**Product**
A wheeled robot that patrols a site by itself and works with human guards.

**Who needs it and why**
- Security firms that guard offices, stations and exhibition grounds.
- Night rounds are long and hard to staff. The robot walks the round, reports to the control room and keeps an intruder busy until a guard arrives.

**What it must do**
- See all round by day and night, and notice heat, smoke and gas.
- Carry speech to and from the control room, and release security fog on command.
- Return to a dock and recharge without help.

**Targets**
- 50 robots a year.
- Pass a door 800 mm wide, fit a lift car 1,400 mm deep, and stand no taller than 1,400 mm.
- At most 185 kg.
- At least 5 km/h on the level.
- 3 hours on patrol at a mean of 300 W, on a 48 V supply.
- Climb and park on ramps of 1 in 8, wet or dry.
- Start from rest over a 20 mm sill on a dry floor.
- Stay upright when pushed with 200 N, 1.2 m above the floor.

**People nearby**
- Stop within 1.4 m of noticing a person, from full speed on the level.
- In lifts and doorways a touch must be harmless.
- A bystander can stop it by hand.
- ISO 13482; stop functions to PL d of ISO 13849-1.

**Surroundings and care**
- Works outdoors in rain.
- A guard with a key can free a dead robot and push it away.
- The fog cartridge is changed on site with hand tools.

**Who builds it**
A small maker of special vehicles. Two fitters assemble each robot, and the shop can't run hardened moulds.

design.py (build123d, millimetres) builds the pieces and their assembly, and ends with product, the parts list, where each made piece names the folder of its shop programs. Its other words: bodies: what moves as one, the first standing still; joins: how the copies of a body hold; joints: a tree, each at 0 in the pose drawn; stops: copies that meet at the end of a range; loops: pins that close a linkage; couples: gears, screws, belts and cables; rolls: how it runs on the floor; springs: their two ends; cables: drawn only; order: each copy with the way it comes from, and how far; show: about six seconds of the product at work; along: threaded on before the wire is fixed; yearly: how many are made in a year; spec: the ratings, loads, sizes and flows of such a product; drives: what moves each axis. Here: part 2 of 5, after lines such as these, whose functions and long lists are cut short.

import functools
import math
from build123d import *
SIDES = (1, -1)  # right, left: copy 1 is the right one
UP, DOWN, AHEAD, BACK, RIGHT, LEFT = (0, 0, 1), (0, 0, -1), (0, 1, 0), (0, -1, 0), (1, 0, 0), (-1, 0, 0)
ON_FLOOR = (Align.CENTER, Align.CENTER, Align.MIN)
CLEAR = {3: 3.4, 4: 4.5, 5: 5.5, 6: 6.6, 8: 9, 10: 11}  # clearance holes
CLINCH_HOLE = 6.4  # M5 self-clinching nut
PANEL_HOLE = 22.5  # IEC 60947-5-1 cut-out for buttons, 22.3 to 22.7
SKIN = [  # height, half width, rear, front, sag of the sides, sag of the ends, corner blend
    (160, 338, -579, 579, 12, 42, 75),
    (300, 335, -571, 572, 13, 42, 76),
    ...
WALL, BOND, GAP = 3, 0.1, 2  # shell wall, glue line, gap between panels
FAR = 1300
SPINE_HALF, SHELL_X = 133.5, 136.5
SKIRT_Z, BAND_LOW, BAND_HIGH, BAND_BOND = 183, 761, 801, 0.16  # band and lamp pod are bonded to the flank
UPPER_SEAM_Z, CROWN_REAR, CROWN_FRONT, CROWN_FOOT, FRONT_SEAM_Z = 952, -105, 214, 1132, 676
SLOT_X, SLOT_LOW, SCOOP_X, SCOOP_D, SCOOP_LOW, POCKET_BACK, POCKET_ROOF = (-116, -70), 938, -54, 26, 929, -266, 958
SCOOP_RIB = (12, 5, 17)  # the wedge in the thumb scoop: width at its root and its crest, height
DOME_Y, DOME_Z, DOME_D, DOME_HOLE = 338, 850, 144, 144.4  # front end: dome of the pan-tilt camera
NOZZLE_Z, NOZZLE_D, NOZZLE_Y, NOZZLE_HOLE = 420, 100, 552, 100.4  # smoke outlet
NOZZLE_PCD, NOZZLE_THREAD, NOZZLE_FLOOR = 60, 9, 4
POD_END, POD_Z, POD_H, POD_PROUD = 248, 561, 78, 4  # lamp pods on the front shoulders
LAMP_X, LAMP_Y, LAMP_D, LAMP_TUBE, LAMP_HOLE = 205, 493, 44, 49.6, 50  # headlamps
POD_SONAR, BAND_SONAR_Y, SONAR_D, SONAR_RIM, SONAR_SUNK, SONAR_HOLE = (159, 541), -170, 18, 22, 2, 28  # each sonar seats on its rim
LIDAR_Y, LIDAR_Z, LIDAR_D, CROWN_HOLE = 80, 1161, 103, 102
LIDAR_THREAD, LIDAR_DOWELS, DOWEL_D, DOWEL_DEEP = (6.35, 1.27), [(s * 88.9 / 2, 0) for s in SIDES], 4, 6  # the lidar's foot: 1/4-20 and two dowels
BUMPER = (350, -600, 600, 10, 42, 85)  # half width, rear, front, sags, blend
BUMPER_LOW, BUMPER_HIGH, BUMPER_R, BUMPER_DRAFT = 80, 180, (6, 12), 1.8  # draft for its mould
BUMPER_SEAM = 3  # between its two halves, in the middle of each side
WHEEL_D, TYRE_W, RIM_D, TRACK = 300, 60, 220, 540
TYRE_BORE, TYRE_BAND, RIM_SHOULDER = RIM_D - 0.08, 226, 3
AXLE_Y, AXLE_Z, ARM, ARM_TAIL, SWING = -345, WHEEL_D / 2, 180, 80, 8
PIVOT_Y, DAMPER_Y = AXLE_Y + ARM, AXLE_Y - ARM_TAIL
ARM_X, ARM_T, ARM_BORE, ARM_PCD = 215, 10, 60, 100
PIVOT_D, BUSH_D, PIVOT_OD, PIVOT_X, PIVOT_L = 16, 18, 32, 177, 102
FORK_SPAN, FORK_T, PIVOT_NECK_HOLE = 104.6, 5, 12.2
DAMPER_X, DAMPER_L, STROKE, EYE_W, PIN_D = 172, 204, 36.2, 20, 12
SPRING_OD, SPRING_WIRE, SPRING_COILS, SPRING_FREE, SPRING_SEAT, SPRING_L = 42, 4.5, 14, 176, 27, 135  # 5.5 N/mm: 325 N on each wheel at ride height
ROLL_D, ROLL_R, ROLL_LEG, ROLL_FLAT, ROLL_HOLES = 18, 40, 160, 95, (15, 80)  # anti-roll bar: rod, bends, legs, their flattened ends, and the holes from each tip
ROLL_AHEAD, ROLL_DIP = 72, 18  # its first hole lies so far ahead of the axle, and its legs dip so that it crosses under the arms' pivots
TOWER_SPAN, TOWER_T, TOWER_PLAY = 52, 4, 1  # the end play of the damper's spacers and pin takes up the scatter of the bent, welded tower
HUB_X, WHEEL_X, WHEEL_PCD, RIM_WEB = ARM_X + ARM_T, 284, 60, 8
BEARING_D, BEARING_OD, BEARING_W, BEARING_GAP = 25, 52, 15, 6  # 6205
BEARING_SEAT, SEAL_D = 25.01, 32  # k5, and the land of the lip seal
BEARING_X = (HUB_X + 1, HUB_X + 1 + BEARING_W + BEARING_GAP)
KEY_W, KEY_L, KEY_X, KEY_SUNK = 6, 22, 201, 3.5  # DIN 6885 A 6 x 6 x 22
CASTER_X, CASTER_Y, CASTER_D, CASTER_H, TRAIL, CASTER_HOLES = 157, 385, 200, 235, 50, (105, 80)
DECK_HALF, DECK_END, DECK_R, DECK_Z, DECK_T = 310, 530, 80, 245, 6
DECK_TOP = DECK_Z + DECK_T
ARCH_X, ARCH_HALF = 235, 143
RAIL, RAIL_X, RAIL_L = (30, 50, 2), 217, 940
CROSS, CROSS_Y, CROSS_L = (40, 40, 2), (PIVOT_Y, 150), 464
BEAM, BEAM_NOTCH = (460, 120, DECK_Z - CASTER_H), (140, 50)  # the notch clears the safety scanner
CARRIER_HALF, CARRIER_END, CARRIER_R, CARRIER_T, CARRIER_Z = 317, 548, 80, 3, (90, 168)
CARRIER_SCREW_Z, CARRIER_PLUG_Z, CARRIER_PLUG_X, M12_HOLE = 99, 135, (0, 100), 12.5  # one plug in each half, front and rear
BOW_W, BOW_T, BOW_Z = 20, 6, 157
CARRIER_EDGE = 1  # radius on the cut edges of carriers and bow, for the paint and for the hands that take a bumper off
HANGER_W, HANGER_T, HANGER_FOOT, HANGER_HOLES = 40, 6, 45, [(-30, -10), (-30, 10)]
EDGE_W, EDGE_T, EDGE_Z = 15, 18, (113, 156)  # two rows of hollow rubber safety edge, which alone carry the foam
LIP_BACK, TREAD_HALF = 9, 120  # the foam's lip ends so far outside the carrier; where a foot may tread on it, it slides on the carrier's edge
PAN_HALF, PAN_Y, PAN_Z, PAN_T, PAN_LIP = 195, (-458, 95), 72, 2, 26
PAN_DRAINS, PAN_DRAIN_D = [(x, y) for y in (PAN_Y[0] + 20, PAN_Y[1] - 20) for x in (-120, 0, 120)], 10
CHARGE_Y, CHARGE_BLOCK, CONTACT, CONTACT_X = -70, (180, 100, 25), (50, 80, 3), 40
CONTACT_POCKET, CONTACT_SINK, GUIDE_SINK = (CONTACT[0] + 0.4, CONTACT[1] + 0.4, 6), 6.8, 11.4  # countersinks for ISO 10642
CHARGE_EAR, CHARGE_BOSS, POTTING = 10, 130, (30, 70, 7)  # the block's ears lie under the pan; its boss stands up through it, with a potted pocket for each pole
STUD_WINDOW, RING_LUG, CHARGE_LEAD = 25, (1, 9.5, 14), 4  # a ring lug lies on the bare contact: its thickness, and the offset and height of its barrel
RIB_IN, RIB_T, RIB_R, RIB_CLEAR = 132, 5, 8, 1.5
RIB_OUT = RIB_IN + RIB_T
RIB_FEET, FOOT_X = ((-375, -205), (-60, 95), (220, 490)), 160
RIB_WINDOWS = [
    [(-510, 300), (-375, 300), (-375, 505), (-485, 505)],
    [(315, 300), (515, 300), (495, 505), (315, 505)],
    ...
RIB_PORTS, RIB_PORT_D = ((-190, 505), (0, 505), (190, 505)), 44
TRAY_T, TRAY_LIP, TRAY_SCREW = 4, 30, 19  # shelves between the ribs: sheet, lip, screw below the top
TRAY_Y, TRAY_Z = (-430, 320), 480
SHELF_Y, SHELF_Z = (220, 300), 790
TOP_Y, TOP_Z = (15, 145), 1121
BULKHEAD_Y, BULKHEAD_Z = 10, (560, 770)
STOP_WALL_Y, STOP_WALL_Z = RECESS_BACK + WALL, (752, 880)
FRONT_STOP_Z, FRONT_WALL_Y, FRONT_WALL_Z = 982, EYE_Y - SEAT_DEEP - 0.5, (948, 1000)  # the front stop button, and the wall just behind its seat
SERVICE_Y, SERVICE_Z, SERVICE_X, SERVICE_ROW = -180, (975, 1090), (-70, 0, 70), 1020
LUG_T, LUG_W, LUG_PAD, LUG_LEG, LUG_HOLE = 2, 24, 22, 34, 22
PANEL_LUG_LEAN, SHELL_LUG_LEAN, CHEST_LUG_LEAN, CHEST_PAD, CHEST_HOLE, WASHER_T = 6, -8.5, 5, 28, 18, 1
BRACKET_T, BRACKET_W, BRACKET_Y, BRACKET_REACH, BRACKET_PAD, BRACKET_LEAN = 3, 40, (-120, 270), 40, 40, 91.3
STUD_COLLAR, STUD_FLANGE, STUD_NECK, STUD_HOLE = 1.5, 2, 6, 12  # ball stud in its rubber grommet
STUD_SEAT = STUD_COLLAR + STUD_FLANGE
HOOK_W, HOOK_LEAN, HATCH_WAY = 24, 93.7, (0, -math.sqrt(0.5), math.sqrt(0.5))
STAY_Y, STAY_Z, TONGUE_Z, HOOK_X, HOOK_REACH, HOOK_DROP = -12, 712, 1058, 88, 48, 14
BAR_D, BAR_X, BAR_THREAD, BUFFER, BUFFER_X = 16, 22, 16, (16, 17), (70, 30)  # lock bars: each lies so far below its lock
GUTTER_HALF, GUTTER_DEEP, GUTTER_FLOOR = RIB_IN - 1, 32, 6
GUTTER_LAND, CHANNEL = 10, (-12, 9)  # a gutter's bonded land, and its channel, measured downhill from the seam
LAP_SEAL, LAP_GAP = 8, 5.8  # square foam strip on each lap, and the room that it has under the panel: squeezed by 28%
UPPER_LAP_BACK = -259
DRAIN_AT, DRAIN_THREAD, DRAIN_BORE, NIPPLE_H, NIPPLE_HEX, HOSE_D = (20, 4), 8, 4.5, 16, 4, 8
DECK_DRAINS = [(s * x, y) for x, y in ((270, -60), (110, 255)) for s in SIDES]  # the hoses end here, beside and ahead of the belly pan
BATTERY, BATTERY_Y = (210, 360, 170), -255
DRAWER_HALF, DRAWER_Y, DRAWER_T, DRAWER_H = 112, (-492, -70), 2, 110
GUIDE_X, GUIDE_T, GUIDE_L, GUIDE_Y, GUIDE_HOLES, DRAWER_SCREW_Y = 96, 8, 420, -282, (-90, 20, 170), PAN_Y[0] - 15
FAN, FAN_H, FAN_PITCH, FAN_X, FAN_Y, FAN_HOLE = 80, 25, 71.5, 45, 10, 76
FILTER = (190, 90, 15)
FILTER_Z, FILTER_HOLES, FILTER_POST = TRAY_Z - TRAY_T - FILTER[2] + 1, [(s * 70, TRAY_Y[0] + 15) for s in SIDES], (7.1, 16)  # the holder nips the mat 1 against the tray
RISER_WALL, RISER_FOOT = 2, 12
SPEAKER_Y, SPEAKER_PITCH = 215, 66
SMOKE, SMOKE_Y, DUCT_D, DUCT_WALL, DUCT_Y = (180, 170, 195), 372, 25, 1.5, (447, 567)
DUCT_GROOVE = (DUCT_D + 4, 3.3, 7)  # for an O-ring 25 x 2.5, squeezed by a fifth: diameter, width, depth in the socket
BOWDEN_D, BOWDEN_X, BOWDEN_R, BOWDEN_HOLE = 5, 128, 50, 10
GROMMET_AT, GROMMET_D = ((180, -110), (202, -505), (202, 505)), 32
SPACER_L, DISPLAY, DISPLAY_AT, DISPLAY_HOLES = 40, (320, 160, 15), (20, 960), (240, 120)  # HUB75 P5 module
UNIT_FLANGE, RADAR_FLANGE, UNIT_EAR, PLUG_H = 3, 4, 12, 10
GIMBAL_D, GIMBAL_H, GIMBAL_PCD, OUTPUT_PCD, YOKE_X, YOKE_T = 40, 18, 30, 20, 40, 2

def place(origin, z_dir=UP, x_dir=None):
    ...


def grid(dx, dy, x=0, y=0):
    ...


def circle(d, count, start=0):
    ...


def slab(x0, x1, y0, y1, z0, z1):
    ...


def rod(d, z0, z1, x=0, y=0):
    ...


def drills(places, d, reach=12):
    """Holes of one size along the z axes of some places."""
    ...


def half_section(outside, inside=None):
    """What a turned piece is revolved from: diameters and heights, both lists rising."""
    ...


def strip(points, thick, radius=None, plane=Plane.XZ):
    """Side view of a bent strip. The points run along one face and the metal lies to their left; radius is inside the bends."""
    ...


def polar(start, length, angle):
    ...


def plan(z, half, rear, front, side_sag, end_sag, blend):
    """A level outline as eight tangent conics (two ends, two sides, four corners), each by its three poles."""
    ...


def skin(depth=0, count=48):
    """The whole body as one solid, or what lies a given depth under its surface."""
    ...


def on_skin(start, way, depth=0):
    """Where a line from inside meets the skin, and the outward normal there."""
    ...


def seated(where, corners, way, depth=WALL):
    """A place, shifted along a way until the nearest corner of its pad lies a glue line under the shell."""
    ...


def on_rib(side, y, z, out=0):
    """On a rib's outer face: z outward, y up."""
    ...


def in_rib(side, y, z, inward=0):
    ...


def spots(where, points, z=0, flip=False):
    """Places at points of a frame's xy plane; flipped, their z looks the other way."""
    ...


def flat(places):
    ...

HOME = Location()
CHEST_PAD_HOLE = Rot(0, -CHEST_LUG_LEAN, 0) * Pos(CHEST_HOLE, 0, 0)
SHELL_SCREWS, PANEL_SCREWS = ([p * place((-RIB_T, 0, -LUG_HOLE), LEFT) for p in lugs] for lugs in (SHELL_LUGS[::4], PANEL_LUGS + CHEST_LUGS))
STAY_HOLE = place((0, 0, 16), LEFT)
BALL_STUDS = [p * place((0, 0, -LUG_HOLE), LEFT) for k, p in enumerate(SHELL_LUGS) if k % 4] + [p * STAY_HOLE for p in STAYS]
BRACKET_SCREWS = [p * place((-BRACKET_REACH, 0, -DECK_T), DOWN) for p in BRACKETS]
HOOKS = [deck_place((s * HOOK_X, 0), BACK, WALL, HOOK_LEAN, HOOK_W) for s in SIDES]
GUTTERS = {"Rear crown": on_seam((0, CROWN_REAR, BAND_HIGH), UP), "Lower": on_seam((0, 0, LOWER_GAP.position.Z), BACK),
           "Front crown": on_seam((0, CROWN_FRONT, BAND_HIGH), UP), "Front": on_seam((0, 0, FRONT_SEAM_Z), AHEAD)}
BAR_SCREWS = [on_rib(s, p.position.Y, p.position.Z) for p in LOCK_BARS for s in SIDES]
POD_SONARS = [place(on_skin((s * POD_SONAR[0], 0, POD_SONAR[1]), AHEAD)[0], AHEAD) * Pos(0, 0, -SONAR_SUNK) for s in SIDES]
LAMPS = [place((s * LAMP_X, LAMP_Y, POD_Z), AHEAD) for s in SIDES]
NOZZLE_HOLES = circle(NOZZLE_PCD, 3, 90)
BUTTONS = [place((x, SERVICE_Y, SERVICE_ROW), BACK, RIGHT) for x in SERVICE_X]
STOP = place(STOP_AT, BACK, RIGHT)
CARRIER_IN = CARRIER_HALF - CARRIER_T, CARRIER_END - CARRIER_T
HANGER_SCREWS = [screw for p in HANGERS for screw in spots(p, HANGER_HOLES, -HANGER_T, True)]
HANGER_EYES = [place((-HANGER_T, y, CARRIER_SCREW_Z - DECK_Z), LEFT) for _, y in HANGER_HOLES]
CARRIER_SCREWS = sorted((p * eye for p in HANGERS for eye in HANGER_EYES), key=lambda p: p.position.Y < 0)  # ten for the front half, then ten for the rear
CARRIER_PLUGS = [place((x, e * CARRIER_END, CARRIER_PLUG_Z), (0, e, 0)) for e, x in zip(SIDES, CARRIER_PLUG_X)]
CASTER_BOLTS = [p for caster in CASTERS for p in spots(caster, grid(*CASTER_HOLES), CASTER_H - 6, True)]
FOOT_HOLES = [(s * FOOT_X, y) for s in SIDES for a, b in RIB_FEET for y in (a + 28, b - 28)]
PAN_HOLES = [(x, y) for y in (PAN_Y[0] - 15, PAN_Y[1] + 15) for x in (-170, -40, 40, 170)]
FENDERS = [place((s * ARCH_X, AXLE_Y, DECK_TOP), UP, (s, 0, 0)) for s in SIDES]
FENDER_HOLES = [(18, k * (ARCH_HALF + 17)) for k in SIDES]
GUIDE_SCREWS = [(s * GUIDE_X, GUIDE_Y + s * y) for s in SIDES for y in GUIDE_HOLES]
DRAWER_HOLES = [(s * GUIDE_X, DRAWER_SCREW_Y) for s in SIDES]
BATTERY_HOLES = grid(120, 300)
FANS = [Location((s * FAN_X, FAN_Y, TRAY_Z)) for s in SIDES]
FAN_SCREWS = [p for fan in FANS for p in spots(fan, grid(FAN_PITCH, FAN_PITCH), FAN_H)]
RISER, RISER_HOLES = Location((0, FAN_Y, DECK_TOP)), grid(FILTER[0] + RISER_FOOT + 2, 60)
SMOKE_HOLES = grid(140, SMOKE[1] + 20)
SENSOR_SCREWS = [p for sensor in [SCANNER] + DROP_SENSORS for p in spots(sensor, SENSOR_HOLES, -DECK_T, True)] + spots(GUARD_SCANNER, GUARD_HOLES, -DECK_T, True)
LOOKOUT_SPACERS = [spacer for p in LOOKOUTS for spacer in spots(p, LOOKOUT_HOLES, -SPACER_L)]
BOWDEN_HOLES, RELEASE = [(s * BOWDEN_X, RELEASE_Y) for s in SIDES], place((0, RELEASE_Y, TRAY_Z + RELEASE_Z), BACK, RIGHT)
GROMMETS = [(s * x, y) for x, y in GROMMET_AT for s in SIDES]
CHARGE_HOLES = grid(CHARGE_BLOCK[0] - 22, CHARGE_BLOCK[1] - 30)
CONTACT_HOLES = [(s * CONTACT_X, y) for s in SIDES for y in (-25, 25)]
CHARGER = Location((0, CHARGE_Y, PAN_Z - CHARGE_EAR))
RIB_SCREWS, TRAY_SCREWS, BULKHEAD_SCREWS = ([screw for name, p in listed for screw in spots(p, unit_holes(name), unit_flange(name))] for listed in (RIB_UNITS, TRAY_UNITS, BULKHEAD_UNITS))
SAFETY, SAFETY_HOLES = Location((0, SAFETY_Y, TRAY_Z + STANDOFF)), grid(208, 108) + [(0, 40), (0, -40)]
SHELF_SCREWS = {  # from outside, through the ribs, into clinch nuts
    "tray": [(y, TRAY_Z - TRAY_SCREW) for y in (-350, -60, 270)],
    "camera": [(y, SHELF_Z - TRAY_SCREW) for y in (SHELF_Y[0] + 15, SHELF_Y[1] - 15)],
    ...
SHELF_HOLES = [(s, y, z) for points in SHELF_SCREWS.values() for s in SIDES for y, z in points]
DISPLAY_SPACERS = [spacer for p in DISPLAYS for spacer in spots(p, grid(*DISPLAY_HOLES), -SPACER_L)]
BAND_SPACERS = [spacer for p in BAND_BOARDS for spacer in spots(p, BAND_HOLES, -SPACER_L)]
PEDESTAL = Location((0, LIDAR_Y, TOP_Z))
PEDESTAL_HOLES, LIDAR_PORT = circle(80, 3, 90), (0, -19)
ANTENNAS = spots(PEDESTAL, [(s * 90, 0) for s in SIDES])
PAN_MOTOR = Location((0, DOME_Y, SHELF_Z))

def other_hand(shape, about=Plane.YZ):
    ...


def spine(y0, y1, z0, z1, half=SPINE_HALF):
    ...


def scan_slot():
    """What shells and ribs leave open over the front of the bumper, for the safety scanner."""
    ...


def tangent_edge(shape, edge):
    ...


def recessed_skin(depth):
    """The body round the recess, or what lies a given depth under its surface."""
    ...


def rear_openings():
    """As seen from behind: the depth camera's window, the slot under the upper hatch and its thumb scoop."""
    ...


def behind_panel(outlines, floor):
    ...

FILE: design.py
def make_finger_pocket():
    """Closed at the back and roofed, and one with a lap that reaches up behind the whole edge of the upper hatch: rain runs out where it came in."""
    room = [cut & spine(-FAR, 0, 0, POCKET_ROOF) for cut in behind_panel(rear_openings()[1:], POCKET_BACK)]
    sill, (root, crest, high) = UPPER_SEAM_Z - GAP / 2, SCOOP_RIB
    with BuildPart() as part:
        add([slab(SLOT_X[0] - WALL, SCOOP_X + SCOOP_D / 2 + WALL, -FAR, UPPER_LAP_BACK, SCOOP_LOW - 2, sill), spine(-FAR, UPPER_LAP_BACK, sill - GUTTER_LAND, sill, GUTTER_HALF)])
        add(skin(WALL + BOND), mode=Mode.INTERSECT)
        add(spine(-FAR, UPPER_LAP_BACK, sill, POCKET_ROOF + LAP_SEAL, GUTTER_HALF) & skin(WALL + LAP_GAP))
        add(room, mode=Mode.SUBTRACT)
        with BuildSketch(Plane.XY.offset(sill)), Locations((SCOOP_X, POCKET_BACK)):
            Polygon((root / 2, 0), (-root / 2, 0), (-crest / 2, -high), (crest / 2, -high), align=None)
        extrude(amount=SCOOP_LOW - 1 - sill)
    return part.part


def lap_block(start):
    """A gutter's block, from so far down its seam to its lower edge."""
    return slab(-GUTTER_HALF, GUTTER_HALF, start, CHANNEL[1] + LAP_SEAL, -GUTTER_DEEP, GUTTER_DEEP)


def channel():
    return slab(LAP_SEAL - GUTTER_HALF, GUTTER_HALF - LAP_SEAL, *CHANNEL, GUTTER_FLOOR - GUTTER_DEEP, 2 * GUTTER_DEEP)


def gutter(seam, body=skin):
    """Bonded under the panel above a seam, it laps under the one below, catches what passes the gap and lets it down a hose."""
    here = GUTTERS[seam].inverse()
    with BuildPart() as part:
        add(slab(-GUTTER_HALF, GUTTER_HALF, CHANNEL[0] - GUTTER_LAND, CHANNEL[0], -GUTTER_DEEP, GUTTER_DEEP))
        add(body(WALL + BOND).moved(here), mode=Mode.INTERSECT)
        add(lap_block(CHANNEL[0]) & skin(WALL + LAP_GAP).moved(here))
        add([channel(), rod(DRAIN_THREAD + 2 * BOND, -GUTTER_DEEP, 0, *DRAIN_AT)], mode=Mode.SUBTRACT)  # for its spigot
    return part.part


def make_rear_crown_gutter():
    return gutter("Rear crown")


def make_lower_gutter():
    return gutter("Lower", recessed_skin)


def make_front_crown_gutter():
    return gutter("Front crown")


def make_front_gutter():
    return gutter("Front")


@functools.cache
def make_right_pod():
    """The cups of lamp and sonar taper a little, inside and out: they lead into the flank's holes, and rain runs out of them."""
    lamp, sonar = LAMPS[0], POD_SONARS[0]
    cups = [lamp * turned([(LAMP_TUBE - 1, -28), (LAMP_TUBE, 60)]), sonar * turned([(SONAR_HOLE - 1, -10), (SONAR_HOLE - 0.4, 30)])]
    bores = [lamp * turned([(LAMP_D + 0.2, -25), (LAMP_D + 1.2, 70)]), sonar * turned([(SONAR_RIM + 0.4, 0), (SONAR_RIM + 1.4, 30)])]
    with BuildPart() as part:
        with BuildSketch(Plane.XZ):
            with Locations((POD_END - POD_H, POD_Z)):
                SlotOverall(2 * POD_H, POD_H)
            with Locations((SHELL_X, POD_Z)):
                Rectangle(POD_H, POD_H, align=(Align.CENTER, Align.CENTER))
                Rectangle(200, 200, align=(Align.MAX, Align.CENTER), mode=Mode.SUBTRACT)
        extrude(amount=-FAR)
        add(skin(-BAND_BOND), mode=Mode.SUBTRACT)
        add(cups)
        add(skin(-POD_PROUD), mode=Mode.INTERSECT)
        add(bores + drills([lamp], 30, 40) + drills([sonar], SONAR_D), mode=Mode.SUBTRACT)
    return part.part


def make_left_pod():
    return other_hand(make_right_pod())


def bumper_outline(z, inset):
    half, rear, front, *rest = BUMPER
    return Wire([Edge.make_bezier(*poles) for poles in plan(z, half - inset, rear + inset, front - inset, *rest)])


def bumper_body():
    """The bumper ring's outside, filled."""
    low, high = BUMPER_R
    foot = [(BUMPER_LOW + low * (1 - math.cos(a)), low * (1 - math.sin(a))) for a in map(math.radians, (10, 30, 50, 70, 89))]
    edge = [(BUMPER_HIGH - high * (1 - math.sin(a)), BUMPER_DRAFT + high * (1 - math.cos(a))) for a in map(math.radians, (1, 20, 40, 60, 75, 90))]
    with BuildPart() as part:
        for rows, ruled in ((foot, False), ([foot[-1], edge[0]], True), (edge, False)):
            add(Solid.make_loft([bumper_outline(z, inset) for z, inset in rows], ruled))
    return part.part


def bumper_room():
    """What the foam leaves free inside: the room of the strips, and the opening in its lip, less the tread that lies loose on the carrier."""
    top = CARRIER_Z[1]
    with BuildPart() as part:
        for rings in (((BUMPER_LOW - 1, EDGE_T + 0.3), (top, EDGE_T - 0.6)), ((top, LIP_BACK + 0.3), (BUMPER_HIGH + 1, LIP_BACK))):
            for z, grow in rings:
                with BuildSketch(Plane.XY.offset(z)):
                    RectangleRounded(2 * (CARRIER_HALF + grow), 2 * (CARRIER_END + grow), CARRIER_R + grow)
            loft()
        add(spine(CARRIER_IN[1], FAR, top, FAR, TREAD_HALF), mode=Mode.SUBTRACT)
    return part.part


def make_bumper():
    """One half of the ring: a foam fascia that is taped to the crowns of its two strips and to nothing else, so that every push goes through them."""
    with BuildPart() as part:
        add(bumper_body())
        add(bumper_room(), mode=Mode.SUBTRACT)
        split(bisect_by=Plane.ZX.offset(BUMPER_SEAM / 2))
    return part.part


GASKET_T = 4
CROWN_TOP = SKIN[-1][0] - TOP_Z + 0.7 * GASKET_T  # underside of the pedestal's flare, above the top plate; it squeezes the foam gasket by 30%
PEDESTAL_OUT = [(99, 0), (100, 0.5), (100, CROWN_TOP), (142, CROWN_TOP), (142, CROWN_TOP + 1), (133, CROWN_TOP + 3), (127, CROWN_TOP + 7), (124, CROWN_TOP + 13), (124, 57), (122, 58)]
PEDESTAL_CUP = [(LIDAR_D + 0.5, LIDAR_Z - TOP_Z), (LIDAR_D + 0.5, 56), (LIDAR_D + 2, 58)]
CORD, CORD_Z, CORD_GROOVE = 2.5, 51, (LIDAR_D + 4, 3.3)  # O-ring 102 x 2.5, squeezed by a fifth
PEDESTAL_WELL = [(61, 0), (60, 0.5), (60, 32)]
CAP_OUT = [(116, 0), (118, 1), (118, 15), (116, 17)]
CAP_H, CAP_Z, CAP_IN = 31, 1219, [(LIDAR_D + 1.3, 0), (LIDAR_D + 0.3, 0.5), (LIDAR_D + 0.3, 14)]
NOZZLE_OUT = [(NOZZLE_D - 1, 0), (NOZZLE_D, 0.5), (NOZZLE_D, 26), (NOZZLE_D - 12, 34)]
NOZZLE_IN = [(DUCT_D + 3, 0), (DUCT_D + 0.4, 1.3), (DUCT_D + 0.4, 15.5), (22, 15.5), (22, 20), (70, 30), (74, 34)]


def make_pedestal():
    with BuildPart() as part:
        revolve(half_section(PEDESTAL_OUT, PEDESTAL_WELL + [(CLEAR[6], PEDESTAL_WELL[-1][1]), (CLEAR[6], PEDESTAL_CUP[0][1])] + PEDESTAL_CUP), Axis.Z)
        add([rod(5, 0, 12, x, y) for x, y in PEDESTAL_HOLES] + [rod(14, 20, 50, *LIDAR_PORT)], mode=Mode.SUBTRACT)
        add([rod(DOWEL_D, PEDESTAL_CUP[0][1] - DOWEL_DEEP, PEDESTAL_CUP[0][1], x, y) for x, y in LIDAR_DOWELS], mode=Mode.SUBTRACT)
        add(rod(CORD_GROOVE[0], CORD_Z - CORD_GROOVE[1] / 2, CORD_Z + CORD_GROOVE[1] / 2), mode=Mode.SUBTRACT)
    return part.part


def make_lidar_cap():
    with BuildPart() as part:
        with BuildSketch(Plane.XZ):
            with BuildLine():
                Polyline((0, CAP_H), (0, CAP_IN[-1][1]), *((d / 2, z) for d, z in CAP_IN[::-1] + CAP_OUT))
                TangentArc((0, CAP_H), (CAP_OUT[-1][0] / 2, CAP_OUT[-1][1]), tangent=(1, 0))
            make_face()
        revolve(axis=Axis.Z)
    return part.part


def make_cable_cowl():
    """The rib behind the pedestal, flared into the crown. It is solid, and the lidar's lead goes down through the floor of the cup."""
    with BuildPart() as part:
        for z, width, reach in ((CROWN_TOP - 1, 42, 92), (CROWN_TOP + 2, 32, 86), (CROWN_TOP + 8, 26, 81), (CROWN_TOP + 17, 23, 76), (56, 20, 72)):
            with BuildSketch(Plane.XY.offset(z)), Locations((0, -reach)):
                RectangleRounded(width, reach - 50, 4, align=(Align.CENTER, Align.MIN))
        loft()
        revolve(half_section([(142.4, 0)] + [(d + 0.4, z + 0.2) for d, z in PEDESTAL_OUT[4:]]), Axis.Z, mode=Mode.SUBTRACT)
    return part.part


def make_crown_gasket():
    with BuildPart() as part:
        with BuildSketch():
            Circle(70)
            Circle(50, mode=Mode.SUBTRACT)
        extrude(amount=GASKET_T)
    return part.part


def turned(outside, inside=None):
    with BuildPart() as part:
        revolve(half_section(outside, inside), Axis.Z)
    return part.part


def duct_groove():
    d, width, deep = DUCT_GROOVE
    return rod(d, deep - width / 2, deep + width / 2)


def make_nozzle():
    with BuildPart() as part:
        revolve(half_section(NOZZLE_OUT, NOZZLE_IN), Axis.Z)
        add([duct_groove()] + [rod(4, 0, NOZZLE_THREAD, x, y) for x, y in NOZZLE_HOLES], mode=Mode.SUBTRACT)
    return part.part


# ---------------------------------------------------------------- bonded brackets
# A spare frame is the bonding jig: it holds each bracket by its screw or stud while the shell, set by its gaps, is laid on the adhesive
def lug(lean, pad=LUG_PAD, holes=()):
    with BuildPart() as part:
        extrude(strip([polar((0, 0), pad, lean), (0, 0), (0, -LUG_LEG)], LUG_T), LUG_W / 2, both=True)
        fillet(part.edges().filter_by(Axis.X).group_by(Axis.Z)[0], 4)
        add(drills([place((0, 0, -LUG_HOLE), RIGHT), *holes], CLINCH_HOLE, 4), mode=Mode.SUBTRACT)
    return part.part


def make_panel_lug():
    return lug(PANEL_LUG_LEAN)


def make_shell_lug():
    return lug(SHELL_LUG_LEAN)


def make_chest_lug():
    return lug(CHEST_LUG_LEAN, CHEST_PAD, [CHEST_PAD_HOLE])


def make_deck_bracket():
    with BuildPart() as part:
        extrude(strip([(-BRACKET_REACH - 12, 0), (0, 0), polar((0, 0), BRACKET_PAD, BRACKET_LEAN)], BRACKET_T), BRACKET_W / 2, both=True)
        add(rod(CLINCH_HOLE, 0, BRACKET_T, -BRACKET_REACH), mode=Mode.SUBTRACT)
    return part.part


def make_hatch_hook():
    with BuildPart() as part:
        extrude(strip([(-HOOK_REACH - HOOK_DROP, -HOOK_DROP), (-HOOK_REACH, 0), (0, 0), polar((0, 0), BRACKET_PAD, HOOK_LEAN)], LUG_T), HOOK_W / 2, both=True)
        chamfer(part.edges().filter_by(lambda e: abs(e.length - LUG_T) < 0.01).group_by(Axis.Z)[0], 3)
    return part.part


def pad(start, way, size, width):
    """Ends of a flat pad on the inside of a shell, as distance along the way and height; the lower end first."""
    point, normal = on_skin(start, way, WALL)
    across = Vector(UP).cross(Vector(way))
    out = (normal - across * normal.dot(across)).normalized()
    where = seated(place(point, out, across), [(k * width / 2, j * (size / 2 - LUG_T), 0) for k in SIDES for j in (-1, 0, 1)], out)
    return [Vector(p.dot(Vector(way)), p.Z) for p in ((where * Pos(0, j * size / 2, 0)).position for j in (-1, 1))]


def make_shoulder_stay():
    low, high = pad((0, STAY_Y, STAY_Z + 13), RIGHT, 26, BRACKET_W)
    root = RIB_OUT + STUD_SEAT
    with BuildPart() as part:
        extrude(strip([(0, 28), (0, 0), (low.X - root, 0), (high.X - root, high.Y - STAY_Z)], BRACKET_T), BRACKET_W / 2, both=True)
        add(drills([STAY_HOLE], CLINCH_HOLE, 4), mode=Mode.SUBTRACT)
    return part.part


def make_hatch_tongue():
    low, high = pad((0, 0, TONGUE_Z - 12), BACK, 26, 36)
    with BuildPart() as part:
        extrude(strip([(-SERVICE_Y - 14, TONGUE_Z), (high.X - (high.X - low.X) * (high.Y - TONGUE_Z) / (high.Y - low.Y), TONGUE_Z), (low.X, low.Y)][::-1], LUG_T, plane=Plane((0, 0, 0), BACK, LEFT)), 18, both=True)
        chamfer(part.edges().filter_by(Axis.Z).group_by(Axis.Y)[-1], 4)
    return part.part


# ---------------------------------------------------------------- base frame
def deck_threads():
    """Tapped holes of the deck, by size."""
    fenders = [p for fender in FENDERS for p in flat(spots(fender, FENDER_HOLES))]
    return {4: flat(spots(RISER, RISER_HOLES)) + grid(SPEAKER_PITCH, SPEAKER_PITCH, 0, SPEAKER_Y), 5: PAN_HOLES + fenders + GUIDE_SCREWS + [(x, y + SMOKE_Y) for x, y in SMOKE_HOLES],
            6: DRAWER_HOLES + FOOT_HOLES + flat(HANGER_SCREWS), DRAIN_THREAD: DECK_DRAINS}


def make_deck():
    with BuildPart() as part:
        with BuildSketch():
            RectangleRounded(2 * DECK_HALF, 2 * DECK_END, DECK_R)
            with Locations([(s * (ARCH_X + 60), AXLE_Y) for s in SIDES]):  # wheel arches
                RectangleRounded(120, 2 * ARCH_HALF, 8, mode=Mode.SUBTRACT)
            with Locations([(s * DAMPER_X, DAMPER_Y) for s in SIDES]):
                RectangleRounded(TOWER_SPAN - 3, 56, 8, mode=Mode.SUBTRACT)
            with Locations([hook * Pos(-HOOK_REACH - 4, 0, -DECK_TOP) for hook in HOOKS]):
                RectangleRounded(11, HOOK_W + 4, 1, mode=Mode.SUBTRACT)
            with Locations((0, FAN_Y)):  # air inlet, over the belly pan
                RectangleRounded(FILTER[0] - 20, FILTER[1] - 20, 15, mode=Mode.SUBTRACT)
            plain = {66: [(0, SPEAKER_Y)], GROMMET_D: GROMMETS, 12: flat(CASTER_BOLTS), BOWDEN_HOLE: BOWDEN_HOLES, CLEAR[5]: flat(BRACKET_SCREWS), CLEAR[4]: flat(SENSOR_SCREWS)}
            for d, points in (plain | deck_threads()).items():
                with Locations(points):
                    Circle(d / 2, mode=Mode.SUBTRACT)
        extrude(amount=DECK_T)
    return part.part


def box_tube(section, length):
    width, height, wall = section
    with BuildPart() as part:
        with BuildSketch():
            RectangleRounded(width, height, 2 * wall)
            RectangleRounded(width - 2 * wall, height - 2 * wall, wall, mode=Mode.SUBTRACT)
        extrude(amount=length / 2, both=True)
    return part.part


def make_rail():
    return box_tube(RAIL, RAIL_L)


def make_cross_tube():
    return box_tube(CROSS, CROSS_L)


def make_caster_beam():
    with BuildPart() as part:
        with BuildSketch():
            RectangleRounded(*BEAM[:2], 10)
            with Locations((0, BEAM[1] / 2)):
                RectangleRounded(BEAM_NOTCH[0], 2 * BEAM_NOTCH[1], 15, mode=Mode.SUBTRACT)
            with Locations([p for s in SIDES for p in grid(*CASTER_HOLES, s * CASTER_X)]):
                Circle(5, mode=Mode.SUBTRACT)
        extrude(amount=BEAM[2])
    return part.part


def make_pivot_fork():
    half, top, toe = FORK_SPAN / 2 + FORK_T, DECK_Z - CROSS[1] - AXLE_Z, -20
    with BuildPart() as part:
        extrude(strip([(half, toe), (half, top), (-half, top), (-half, toe)], FORK_T), CROSS[0] / 2, both=True)
        fillet(part.edges().filter_by(Axis.X).group_by(Axis.Z)[0], 15)
        add(drills([place((half, 0, 0), RIGHT)], PIVOT_D) + drills([place((-half, 0, 0), RIGHT)], PIVOT_NECK_HOLE), mode=Mode.SUBTRACT)
    return part.part


def make_damper_tower():
    half, eye = TOWER_SPAN / 2 + TOWER_T, AXLE_Z + DAMPER_L - DECK_TOP
    with BuildPart() as part:
        extrude(strip([(half, -30), (half, 36), (-half, 36), (-half, -30)], TOWER_T, plane=Plane.XY), eye + 20, dir=UP)
        chamfer(part.edges().filter_by(Axis.X).group_by(Axis.Y)[0].group_by(Axis.Z)[-1], 16)
        add(drills([place((0, 0, eye), RIGHT)], PIN_D, 40), mode=Mode.SUBTRACT)
    return part.part

def make_hanger():
    """Stays under the deck. The carrier is screwed to its lower end, where a key reaches in under the bumper of the standing robot."""
    with BuildPart() as part:
        extrude(strip([(0, CARRIER_Z[0] - DECK_Z), (0, 0), (-HANGER_FOOT, 0)], HANGER_T), HANGER_W / 2, both=True)
        fillet(part.edges().filter_by(Axis.X).group_by(Axis.Z)[0] + part.edges().filter_by(Axis.Z).group_by(Axis.X)[0], 6)
        add(drills(spots(HOME, HANGER_HOLES), 7) + drills(HANGER_EYES, CLEAR[6]), mode=Mode.SUBTRACT)
    return part.part


def carrier(end):
    """Half of the steel ring behind the bumper: the front one (1) or the rear one (-1). Unscrewed and unplugged, it slides off level, with its strips and foam."""
    x, y, seam = end * CARRIER_HALF, end * CARRIER_END, end * BUMPER_SEAM / 2
    with BuildPart() as part:
        extrude(strip([(x, seam), (x, y), (-x, y), (-x, seam)], CARRIER_T, CARRIER_R - CARRIER_T, Plane.XY.offset(CARRIER_Z[0])), CARRIER_Z[1] - CARRIER_Z[0], dir=UP)
        fillet([e for e in part.edges() if not tangent_edge(part.part, e)], CARRIER_EDGE)
        add(drills(CARRIER_PLUGS, M12_HOLE) + drills(CARRIER_SCREWS, CLINCH_HOLE), mode=Mode.SUBTRACT)
    return part.part


def make_nose_bow():
    """Welded inside the front carrier, under the scan plane: it takes a push on the nose to the hangers at the sides."""
    with BuildPart() as part:
        with BuildSketch():
            for less, mode in ((CARRIER_T, Mode.ADD), (CARRIER_T + BOW_W, Mode.SUBTRACT)):
                RectangleRounded(2 * (CARRIER_HALF - less), 2 * (CARRIER_END - less), CARRIER_R - less, mode=mode)
            split(bisect_by=Plane.ZX.offset(CARRIER_END - CARRIER_R))
        extrude(amount=BOW_T)
        fillet([e for e in part.edges() if not tangent_edge(part.part, e)], CARRIER_EDGE)
    return part.part


def make_front_carrier():
    return carrier(1)


def make_rear_carrier():
    return carrier(-1)


def make_belly_pan():
    (rear, front), top = PAN_Y, DECK_Z - PAN_T
    with BuildPart() as part:
        extrude(strip([(rear - PAN_LIP, top), (rear, top), (rear, PAN_Z), (front, PAN_Z), (front, top), (front + PAN_LIP, top)], PAN_T, plane=Plane.YZ), PAN_HALF, both=True)
        add([rod(CLEAR[5], top, DECK_Z, x, y) for x, y in PAN_HOLES] + [rod(8, top, DECK_Z, x, y) for x, y in DRAWER_HOLES], mode=Mode.SUBTRACT)
        add(drills(spots(CHARGER, CHARGE_HOLES, CHARGE_EAR), CLEAR[5]) + drills(spots(HOME, PAN_DRAINS, PAN_Z), PAN_DRAIN_D), mode=Mode.SUBTRACT)
        with BuildSketch(Plane.XY.offset(PAN_Z)), Locations((0, CHARGE_Y)):  # the charge block's window leaves a drain ahead of it and behind it
            RectangleRounded(CHARGE_BOSS + 2, CHARGE_BLOCK[1] + 2 * PAN_DRAIN_D, 5)
        extrude(amount=PAN_T, mode=Mode.SUBTRACT)
    return part.part


def make_fender():
    foot, wall, roof = ARCH_HALF + 27, ARCH_HALF + 4, 87
    with BuildPart() as part:
        half = [(foot, 0), (wall, 0), (wall, 42), (85, roof)]
        extrude(strip([(-y, z) for y, z in half] + half[::-1], LUG_T, plane=Plane.YZ), 66, dir=RIGHT)
        extrude(strip([(-LUG_T, roof - 10), (-LUG_T, roof), (10, roof)], LUG_T), 80, both=True)
        with BuildSketch(Plane.YZ.offset(-LUG_T)):  # the inner wall comes down to the rail and keeps spray off the motor driver
            half = [(wall, RAIL[1] + 0.5), (wall, RAIL[1] + 6), (100, roof - 5)]
            Polygon(*half, *((-y, z) for y, z in half[::-1]), align=None)
        extrude(amount=-LUG_T)
        add([slab(36, 70, -foot, foot, 0, 24)] + [rod(CLEAR[5], 0, 4, x, y) for x, y in FENDER_HOLES], mode=Mode.SUBTRACT)
    return part.part


def make_charge_block():
    length, width, height = CHARGE_BLOCK
    poles = [(s * CONTACT_X, 0) for s in SIDES]
    with BuildPart() as part:
        Box(length, width, CHARGE_EAR, align=ON_FLOOR)
        Box(CHARGE_BOSS, width, height, align=ON_FLOOR)
        for z, outline, depth in ((0, CONTACT_POCKET, CONTACT[2]), (CHARGE_EAR, POTTING, height)):
            with BuildSketch(Plane.XY.offset(z)), Locations(poles):
                RectangleRounded(*outline)
            extrude(amount=depth, mode=Mode.SUBTRACT)
        for d, points in ((5, CHARGE_HOLES), (CLEAR[3], CONTACT_HOLES), (STUD_WINDOW, poles)):
            add([rod(d, 0, CHARGE_EAR, x, y) for x, y in points], mode=Mode.SUBTRACT)
    return part.part


def make_potting():
    """Resin that fills a pole's pocket to the brim, over stud, lug, nuts and the end of the lead's insulation; its fine crevices are left out."""
    lug, (thick, aside, high) = CONTACT[2], RING_LUG
    with BuildPart() as part:
        with BuildSketch(Plane.XY.offset(CHARGE_EAR)):
            RectangleRounded(*POTTING)
        extrude(amount=CHARGE_BLOCK[2] - CHARGE_EAR)
        add(rod(STUD_WINDOW, lug, CHARGE_EAR))
        add([rod(10, lug, 12), slab(0, aside, -2, 2, lug, lug + thick), rod(5, lug, lug + high, aside), rod(CHARGE_LEAD, lug, CHARGE_BLOCK[2], aside)], mode=Mode.SUBTRACT)
        add([rod(6.4, CHARGE_EAR, 16, 0, y) for _, y in CONTACT_HOLES[:2]], mode=Mode.SUBTRACT)
    return part.part


def make_charge_contact():
    """The current leaves by a ring lug that a stud clamps straight onto the copper; the two screws only hold the plate in its block."""
    with BuildPart() as part:
        with BuildSketch():
            RectangleRounded(*CONTACT[:2], 6)
            Circle(2.5, mode=Mode.SUBTRACT)
        extrude(amount=CONTACT[2])
        with Locations([Location((0, y, 0), (180, 0, 0)) for _, y in CONTACT_HOLES[:2]]):
            CounterSinkHole(CLEAR[3] / 2, CONTACT_SINK / 2, counter_sink_angle=90)
    return part.part


# ---------------------------------------------------------------- suspension and wheel hubs
TUBE_OUT = [(PIVOT_OD - 1, -PIVOT_L / 2), (PIVOT_OD, 0.5 - PIVOT_L / 2), (PIVOT_OD, PIVOT_L / 2 - 0.5), (PIVOT_OD - 1, PIVOT_L / 2)]
TUBE_IN = [(BUSH_D + 1, -PIVOT_L / 2), (BUSH_D, 0.5 - PIVOT_L / 2), (BUSH_D, PIVOT_L / 2 - 0.5), (BUSH_D + 1, PIVOT_L / 2)]
PIN_END, TOMMY, CENTRE_DEPTH = FORK_SPAN + FORK_T + 12, 5, 3.5
PIVOT_PIN = [(10, -22), (12, -21), (12, 0), (PIVOT_D - 1, 0), (PIVOT_D - 0.06, 0.5), (PIVOT_D - 0.06, PIN_END - 1), (PIVOT_D - 2, PIN_END)]
STUD_L, CLIP_T, CLIP_GROOVE = ARM_X - DAMPER_X - EYE_W / 2 - 0.1, 1.1, 9  # DIN 6799 9
STUD_END = -STUD_L - EYE_W - 0.2


def clip_end(z):
    """A pin's end below z, with the groove of its E-clip and a lead-in."""
    return [(PIN_D - 1.6, z - 4), (PIN_D - 0.06, z - 3.2), (PIN_D - 0.06, z - CLIP_T - 0.05), (CLIP_GROOVE, z - CLIP_T - 0.05), (CLIP_GROOVE, z), (PIN_D - 0.06, z)]


DAMPER_STUD = clip_end(STUD_END) + [(PIN_D - 0.06, -STUD_L), (19, -STUD_L), (20, 0.5 - STUD_L), (20, 0), (16, 0), (16, ARM_T - 1), (14, ARM_T)]
PIN_GRIP = TOWER_SPAN + 2 * TOWER_T + TOWER_PLAY
DAMPER_PIN = clip_end(-PIN_GRIP) + [(PIN_D - 0.06, 0), (18, 0), (18, 2.5), (17, 3)]
HUB_OUT = [(ARM_BORE - 1, -5), (ARM_BORE - 0.04, -4.5), (ARM_BORE - 0.04, 0), (119, 0), (120, 0.5), (120, 11.5), (119, 12), (74, 12), (70, 14), (70, 46), (68, 47)]
RING_Z, RING_T, RING_GROOVE = BEARING_X[1] + BEARING_W - HUB_X, 2, 55  # DIN 472 52 x 2
HUB_IN = [(45, -5), (45, 1), (BEARING_OD, 1), (BEARING_OD, 46), (BEARING_OD + 1.2, 47)]
SHOULDER, NUT_Z = BEARING_X[1] + BEARING_W - WHEEL_X, BEARING_X[0] - WHEEL_X
RELIEF = (22.6, NUT_Z - 1, NUT_Z + 2)
HUB_SHAFT = [(18, -98), (19.98, -97), (19.98, NUT_Z - 8.5), (23, NUT_Z - 8.5), (BEARING_D, NUT_Z - 7.5), (BEARING_D, NUT_Z), (BEARING_SEAT, NUT_Z + 1),
             (BEARING_SEAT, SHOULDER), (31, SHOULDER), (SEAL_D, SHOULDER + 1), (SEAL_D, -10), (77, -10), (78, -9.5), (78, -0.5), (77, 0), (39.96, 0), (39.96, 5), (38, 6)]
WEB_Z = WHEEL_X - TRACK / 2
RIM_TOP = TYRE_W / 2 + RIM_SHOULDER
RIM_OUT = [(RIM_D - 2, -TYRE_W / 2), (RIM_D, 2 - TYRE_W / 2), (RIM_D, TYRE_W / 2), (TYRE_BAND, TYRE_W / 2), (TYRE_BAND, RIM_TOP - 0.5), (TYRE_BAND - 1, RIM_TOP)]
RIM_IN = [(208, -TYRE_W / 2), (206, 1 - TYRE_W / 2), (206, WEB_Z - 4), (198, WEB_Z), (41, WEB_Z), (40, WEB_Z + 0.5), (40, WEB_Z + RIM_WEB), (198, WEB_Z + RIM_WEB), (206, WEB_Z + RIM_WEB + 4), (206, RIM_TOP)]
RIM_WINDOWS, RIM_WINDOW_D = circle(145, 6, 30), 25
SLEEVES = {  # outside, bore, length
    "inner": (32, 25.2, BEARING_GAP), "outer": (51.9, 45, BEARING_GAP), "damper": (18, 12.2, (TOWER_SPAN - EYE_W - TOWER_PLAY) / 2), "display": (10, CLEAR[3], SPACER_L),
}


def centred(outside):
    """The inside of a shaft that has a 60 degree centre hole in its lower end."""
    tip = outside[0][1]
    return [(2 * CENTRE_DEPTH * math.tan(math.radians(30)), tip), (0, tip + CENTRE_DEPTH), (0, outside[-1][1])]


def sleeve_profile(name):
    od, bore, length = SLEEVES[name]
    return [(od - 0.6, 0), (od, 0.3), (od, length - 0.3), (od - 0.6, length)], [(bore, 0), (bore, length)]


def make_arm_plate():
    with BuildPart() as part:
        with BuildSketch():
            ends = [(ARM, 28), (0, 62), (-ARM_TAIL, 22)]
            with BuildLine():
                slopes = [math.degrees(math.acos((r1 - r0) / (x0 - x1))) for (x0, r0), (x1, r1) in zip(ends, ends[1:])]
                for (x, r), start, stop in zip(ends, [0] + slopes, slopes + [180]):
                    CenterArc((x, 0), r, start, stop - start)
                for (x0, r0), (x1, r1), slope in zip(ends, ends[1:], slopes):
                    Line(polar((x0, 0), r0, slope), polar((x1, 0), r1, slope))
                mirror(about=Plane.XZ)
            make_face()
            roll_bar = [(ROLL_AHEAD, 0)] + [polar((ROLL_AHEAD, 0), ROLL_HOLES[1] - ROLL_HOLES[0], s * ROLL_DIP) for s in SIDES]  # M10, for a right and a left arm
            for d, points in ((ARM_BORE, [(0, 0)]), (PIVOT_OD + 0.3, [(ARM, 0)]), (16.3, [(-ARM_TAIL, 0)]), (CLEAR[8], circle(ARM_PCD, 4, 45)), (10, roll_bar)):
                with Locations(points):
                    Circle(d / 2, mode=Mode.SUBTRACT)
        extrude(amount=ARM_T)
    return part.part


def make_anti_roll_bar():
    """A U of spring-hard rod whose flattened ends are screwed to the two arms: it swings freely when both rise, and twists when the body heels.

    Friction carries its moment: the faces of both joints are blasted and kept free of powder, and the screws are tightened to 45 N m.
    """
    x, thick, wide, neck = ARM_X - ROLL_D / 2, 0.4 * ROLL_D, 1.96 * ROLL_D, ROLL_FLAT + 1.2 * ROLL_D
    with BuildPart() as part:
        with BuildLine() as path:
            FilletPolyline((x, neck), (x, ROLL_LEG), (0, ROLL_LEG), radius=ROLL_R)
        with BuildSketch(Plane.XZ.offset(-neck)) as round_end, Locations((x, 0)):
            Circle(ROLL_D / 2)
        sweep(path=path.wire())
        with BuildSketch(Plane.XZ.offset(-ROLL_FLAT)) as flat_end, Locations((ARM_X - thick / 2, 0)):
            Rectangle(thick, wide)
        extrude(amount=ROLL_FLAT)
        loft([flat_end.sketch, round_end.sketch])
        add(drills([place((ARM_X, y, 0), LEFT) for y in ROLL_HOLES], CLEAR[10]), mode=Mode.SUBTRACT)
        mirror(about=Plane.YZ)
    return part.part


def make_pivot_tube():
    return turned(TUBE_OUT, TUBE_IN)


def make_pivot_pin():
    with BuildPart() as part:
        revolve(half_section(PIVOT_PIN), Axis.Z)
        add(drills([place((0, 0, PIN_END - 6), RIGHT)], TOMMY), mode=Mode.SUBTRACT)  # for a tommy bar
    return part.part


def make_damper_stud():
    return turned(DAMPER_STUD)


def make_damper_pin():
    return turned(DAMPER_PIN, centred(DAMPER_PIN))


def make_damper_spacer():
    return turned(*sleeve_profile("damper"))


def make_inner_spacer():
    return turned(*sleeve_profile("inner"))


def make_outer_spacer():
    return turned(*sleeve_profile("outer"))


def make_display_spacer():
    return turned(*sleeve_profile("display"))


def tube(od, bore, z0, z1):
    return turned([(od, z0), (od, z1)], [(bore, z0), (bore, z1)])


def make_spring():
    return tube(SPRING_OD, SPRING_OD - 2 * SPRING_WIRE, 0, SPRING_L)


def make_hub_housing():
    with BuildPart() as part:
        revolve(half_section(HUB_OUT, HUB_IN), Axis.Z)
        add([rod(RING_GROOVE, RING_Z, RING_Z + RING_T + 0.15)] + [rod(CLEAR[8], 0, 12, x, y) for x, y in circle(ARM_PCD, 4, 45)], mode=Mode.SUBTRACT)
    return part.part


def make_hub_shaft():
    with BuildPart() as part:
        revolve(half_section(HUB_SHAFT, centred(HUB_SHAFT)), Axis.Z)
        add(tube(30, *RELIEF), mode=Mode.SUBTRACT)
        with BuildSketch(Plane.YZ.offset(10 - KEY_SUNK)), Locations((0, KEY_X - WHEEL_X)):
            SlotOverall(KEY_L, KEY_W, rotation=90)
        extrude(amount=KEY_W, mode=Mode.SUBTRACT)
        add([rod(8, -10, 0, x, y) for x, y in circle(WHEEL_PCD, 6)], mode=Mode.SUBTRACT)
    return part.part


def make_rim():
    with BuildPart() as part:
        revolve(half_section(RIM_OUT, RIM_IN), Axis.Z)
        for d, points in ((CLEAR[8], circle(WHEEL_PCD, 6)), (RIM_WINDOW_D, RIM_WINDOWS)):
            add([rod(d, WEB_Z, WEB_Z + RIM_WEB, x, y) for x, y in points], mode=Mode.SUBTRACT)
    return part.part


# ---------------------------------------------------------------- upper frame
@functools.cache
def rib_edge(depth=WALL + RIB_CLEAR):
    """Points along a rib's edge, so deep under the skin, from the rear skirt over the crown to the scanner's slot."""
    cut = (skin(depth) & (slab(RIB_OUT, FAR, -FAR, FAR, SKIRT_Z + 3, FAR) - scan_slot())).faces().sort_by(Axis.X)[0]
    edge = Wire(cut.edges().sort_by(Axis.Z)[3:])
    return sorted(((p.Y, p.Z) for p in edge.positions([k / 80 for k in range(81)])), key=lambda p: math.atan2(p[0], p[1]))


def rib(side):
    edge, low = rib_edge(), DECK_TOP + RIB_T + RIB_R
    on_side = lambda places: [p for p in places if p.position.X * side > 0]
    with BuildPart() as part:
        with BuildSketch(Plane.YZ.offset(side * RIB_IN)):
            with BuildLine():
                for k in range(0, len(edge) - 2, 2):
                    ThreePointArc(*edge[k:k + 3])
                toe = DECK_END + 4
                Polyline(edge[-1], (toe, edge[-1][1]), (toe, low), (-toe, low), (-toe, edge[0][1]), edge[0])
            make_face()
            for corners in RIB_WINDOWS:
                window = Face(Wire.make_polygon(corners))
                add(window.fillet_2d(16, window.vertices()), mode=Mode.SUBTRACT)
            with Locations(RIB_PORTS):
                Circle(RIB_PORT_D / 2, mode=Mode.SUBTRACT)
        extrude(amount=RIB_T, dir=(side, 0, 0))
        for a, b in RIB_FEET:
            foot = [(side * RIB_IN, low + 5), (side * RIB_IN, DECK_TOP), (side * (FOOT_X + 18), DECK_TOP)]
            extrude(strip(foot[::side], RIB_T, RIB_R, Plane.XZ.offset(-a)), b - a, dir=AHEAD)
        holes = {
            STUD_HOLE: BALL_STUDS,
            CLEAR[6]: spots(HOME, FOOT_HOLES, DECK_TOP) + BAR_SCREWS + SHELL_SCREWS + PANEL_SCREWS,  # wide for M5, so that the panels' gaps can be set
            CLEAR[5]: [on_rib(*hole) for hole in SHELF_HOLES],
            4: RIB_SCREWS,
            CLEAR[3]: DISPLAY_SPACERS + LOOKOUT_SPACERS,
            3: BAND_SPACERS,
        }
        add([hole for d, places in holes.items() for hole in drills(on_side(places), d, 10)], mode=Mode.SUBTRACT)
    return part.part


def make_right_rib():
    return rib(1)


def make_left_rib():
    return rib(-1)


def shelf(name, span, top):
    """A shelf between the ribs, its lips turned down and pierced for clinch nuts."""
    with BuildPart() as part:
        extrude(strip([(RIB_IN, top - TRAY_LIP), (RIB_IN, top), (-RIB_IN, top), (-RIB_IN, top - TRAY_LIP)], TRAY_T, plane=Plane.XZ.offset(-span[0])), span[1] - span[0], dir=AHEAD)
        add(drills([in_rib(s, y, z) for s in SIDES for y, z in SHELF_SCREWS[name]], CLINCH_HOLE, 5), mode=Mode.SUBTRACT)
    return part.part


def make_electronics_tray():
    with BuildPart() as part:
        add(shelf("tray", TRAY_Y, TRAY_Z))
        with BuildSketch(Plane.XY.offset(TRAY_Z)):
            for d, points in {4: flat(TRAY_SCREWS + FAN_SCREWS), 4.2: flat(spots(SAFETY, SAFETY_HOLES)), CLEAR[4]: FILTER_HOLES, FAN_HOLE: flat(FANS)}.items():
                with Locations(points):
                    Circle(d / 2)
        extrude(amount=-TRAY_T, mode=Mode.SUBTRACT)
    return part.part


def make_camera_shelf():
    with BuildPart() as part:
        add(shelf("camera", SHELF_Y, SHELF_Z))
        with BuildSketch(Plane.XY.offset(SHELF_Z)):
            SlotCenterPoint((0, SHELF_Y[1]), (0, DOME_Y), GIMBAL_D + 2)
        extrude(amount=-TRAY_T)
        add(drills(spots(PAN_MOTOR, circle(GIMBAL_PCD, 3)), CLEAR[3]), mode=Mode.SUBTRACT)
    return part.part


def make_top_plate():
    with BuildPart() as part:
        add(shelf("top", TOP_Y, TOP_Z))
        add(drills(spots(PEDESTAL, PEDESTAL_HOLES), CLEAR[5]) + drills([PEDESTAL], 56) + drills(ANTENNAS, M12_HOLE), mode=Mode.SUBTRACT)
    return part.part


def cross_wall(name, back, span, way=1):
    """An upright wall between the ribs, its lips turned forward (1) or back (-1) and pierced for clinch nuts."""
    lip, end = back + way * TRAY_LIP, way * RIB_IN
    with BuildPart() as part:
        extrude(strip([(-end, lip), (-end, back), (end, back), (end, lip)], TRAY_T, plane=Plane.XY.offset(span[0])), span[1] - span[0], dir=UP)
        add(drills([in_rib(s, y, z) for s in SIDES for y, z in SHELF_SCREWS[name]], CLINCH_HOLE, 5), mode=Mode.SUBTRACT)
    return part.part


def make_service_panel():
    with BuildPart() as part:
        add(cross_wall("service", SERVICE_Y, SERVICE_Z))
        add(drills(BUTTONS, PANEL_HOLE), mode=Mode.SUBTRACT)
        with Locations((0, SERVICE_Y, TONGUE_Z - LUG_T / 2 + 0.45)):  # takes the upper hatch's tongue
            Box(37, 10, 3, mode=Mode.SUBTRACT)
    return part.part


def make_bulkhead():
    """Keeps the two ribs from leaning sideways."""
    with BuildPart() as part:
        add(cross_wall("bulkhead", BULKHEAD_Y, BULKHEAD_Z))
        add(drills(BULKHEAD_SCREWS, 4, 8), mode=Mode.SUBTRACT)
    return part.part


def make_stop_wall():
    """Lies behind the recess, and takes a blow on the stop button into the ribs."""
    with BuildPart() as part:
        add(cross_wall("stop", STOP_WALL_Y, STOP_WALL_Z))
        add(drills([STOP], PANEL_HOLE), mode=Mode.SUBTRACT)
    return part.part


def make_front_stop_wall():
    """Takes a blow on the front stop button into the ribs; the button's contacts reach through it."""
    with BuildPart() as part:
        add(cross_wall("front stop", FRONT_WALL_Y, FRONT_WALL_Z, -1))
        add(drills([place((0, FRONT_WALL_Y, FRONT_STOP_Z - 4), AHEAD)], 26), mode=Mode.SUBTRACT)
    return part.part


def make_lock_bar():
    """Spans the ribs: a hatch's buffers lie on it, and its cam turns in beneath it."""
    with BuildPart() as part:
        Cylinder(BAR_D / 2, 2 * RIB_IN)
        add([rod(6, -RIB_IN, BAR_THREAD - RIB_IN), rod(6, RIB_IN - BAR_THREAD, RIB_IN)], mode=Mode.SUBTRACT)
    return part.part


def make_battery_drawer():
    (rear, front), half = DRAWER_Y, DRAWER_HALF
    with BuildPart() as part:
        extrude(strip([(-half, DRAWER_H), (-half, 0), (half, 0), (half, DRAWER_H)], DRAWER_T, plane=Plane.XZ.offset(-rear - 8)), front - rear - 8, dir=AHEAD)
        extrude(strip([(rear, DRAWER_H), (rear, 0), (rear + 20, 0)], DRAWER_T, plane=Plane.YZ), half - 8, both=True)
        with BuildSketch(Plane.XZ.offset(-rear)), Locations((0, DRAWER_H - 32)):  # hand hole
            SlotOverall(110, 30)
        extrude(amount=-DRAWER_T, mode=Mode.SUBTRACT)
        add([rod(CLEAR[6], 0, DRAWER_T, x, y) for x, y in DRAWER_HOLES + [(x, y + BATTERY_Y) for x, y in BATTERY_HOLES]], mode=Mode.SUBTRACT)
    return part.part


GUIDE_LIP = DRAWER_HALF - GUIDE_X + 0.5
GUIDE_SECTION = [(-14, 0), (GUIDE_LIP + 8, 0), (GUIDE_LIP + 8, GUIDE_T + 10), (GUIDE_LIP, GUIDE_T + 10), (GUIDE_LIP, GUIDE_T), (-14, GUIDE_T)]
GUIDE_LOCKS = [s * (DRAWER_SCREW_Y - GUIDE_Y) for s in SIDES]


def make_drawer_guide():
    with BuildPart() as part:
        with BuildSketch(Plane.XZ):
            Polygon(*GUIDE_SECTION, align=None)
        extrude(amount=GUIDE_L / 2, both=True)
        with Locations([(0, y, GUIDE_T) for y in GUIDE_HOLES]):
            CounterSinkHole(CLEAR[5] / 2, GUIDE_SINK / 2, counter_sink_angle=90)
        add([rod(CLEAR[6], 0, GUIDE_T, 0, y) for y in GUIDE_LOCKS], mode=Mode.SUBTRACT)
    return part.part


def make_air_riser():
    """Leads outside air from the belly pan to the filter under the fans. They blow it up past computers and displays, and it leaves down the flanks and under the skirt."""
    with BuildPart() as part:
        with BuildSketch():
            RectangleRounded(FILTER[0] + 2 * RISER_FOOT + 4, FILTER[1], 6)
            with Locations(RISER_HOLES):
                Circle(CLEAR[4] / 2, mode=Mode.SUBTRACT)
        extrude(amount=UNIT_FLANGE)
        for less, mode in ((0, Mode.ADD), (RISER_WALL, Mode.SUBTRACT)):
            with BuildSketch():
                RectangleRounded(FILTER[0] - 2 * less, FILTER[1] - 2 * less, 6 - less)
            extrude(amount=FILTER_Z - LUG_T - DECK_TOP, mode=mode)
    return part.part


def make_filter():
    with BuildPart() as part:
        with BuildSketch(), Locations((0, FAN_Y)):
            RectangleRounded(*FILTER[:2], 4)
        extrude(amount=FILTER[2])
    return part.part
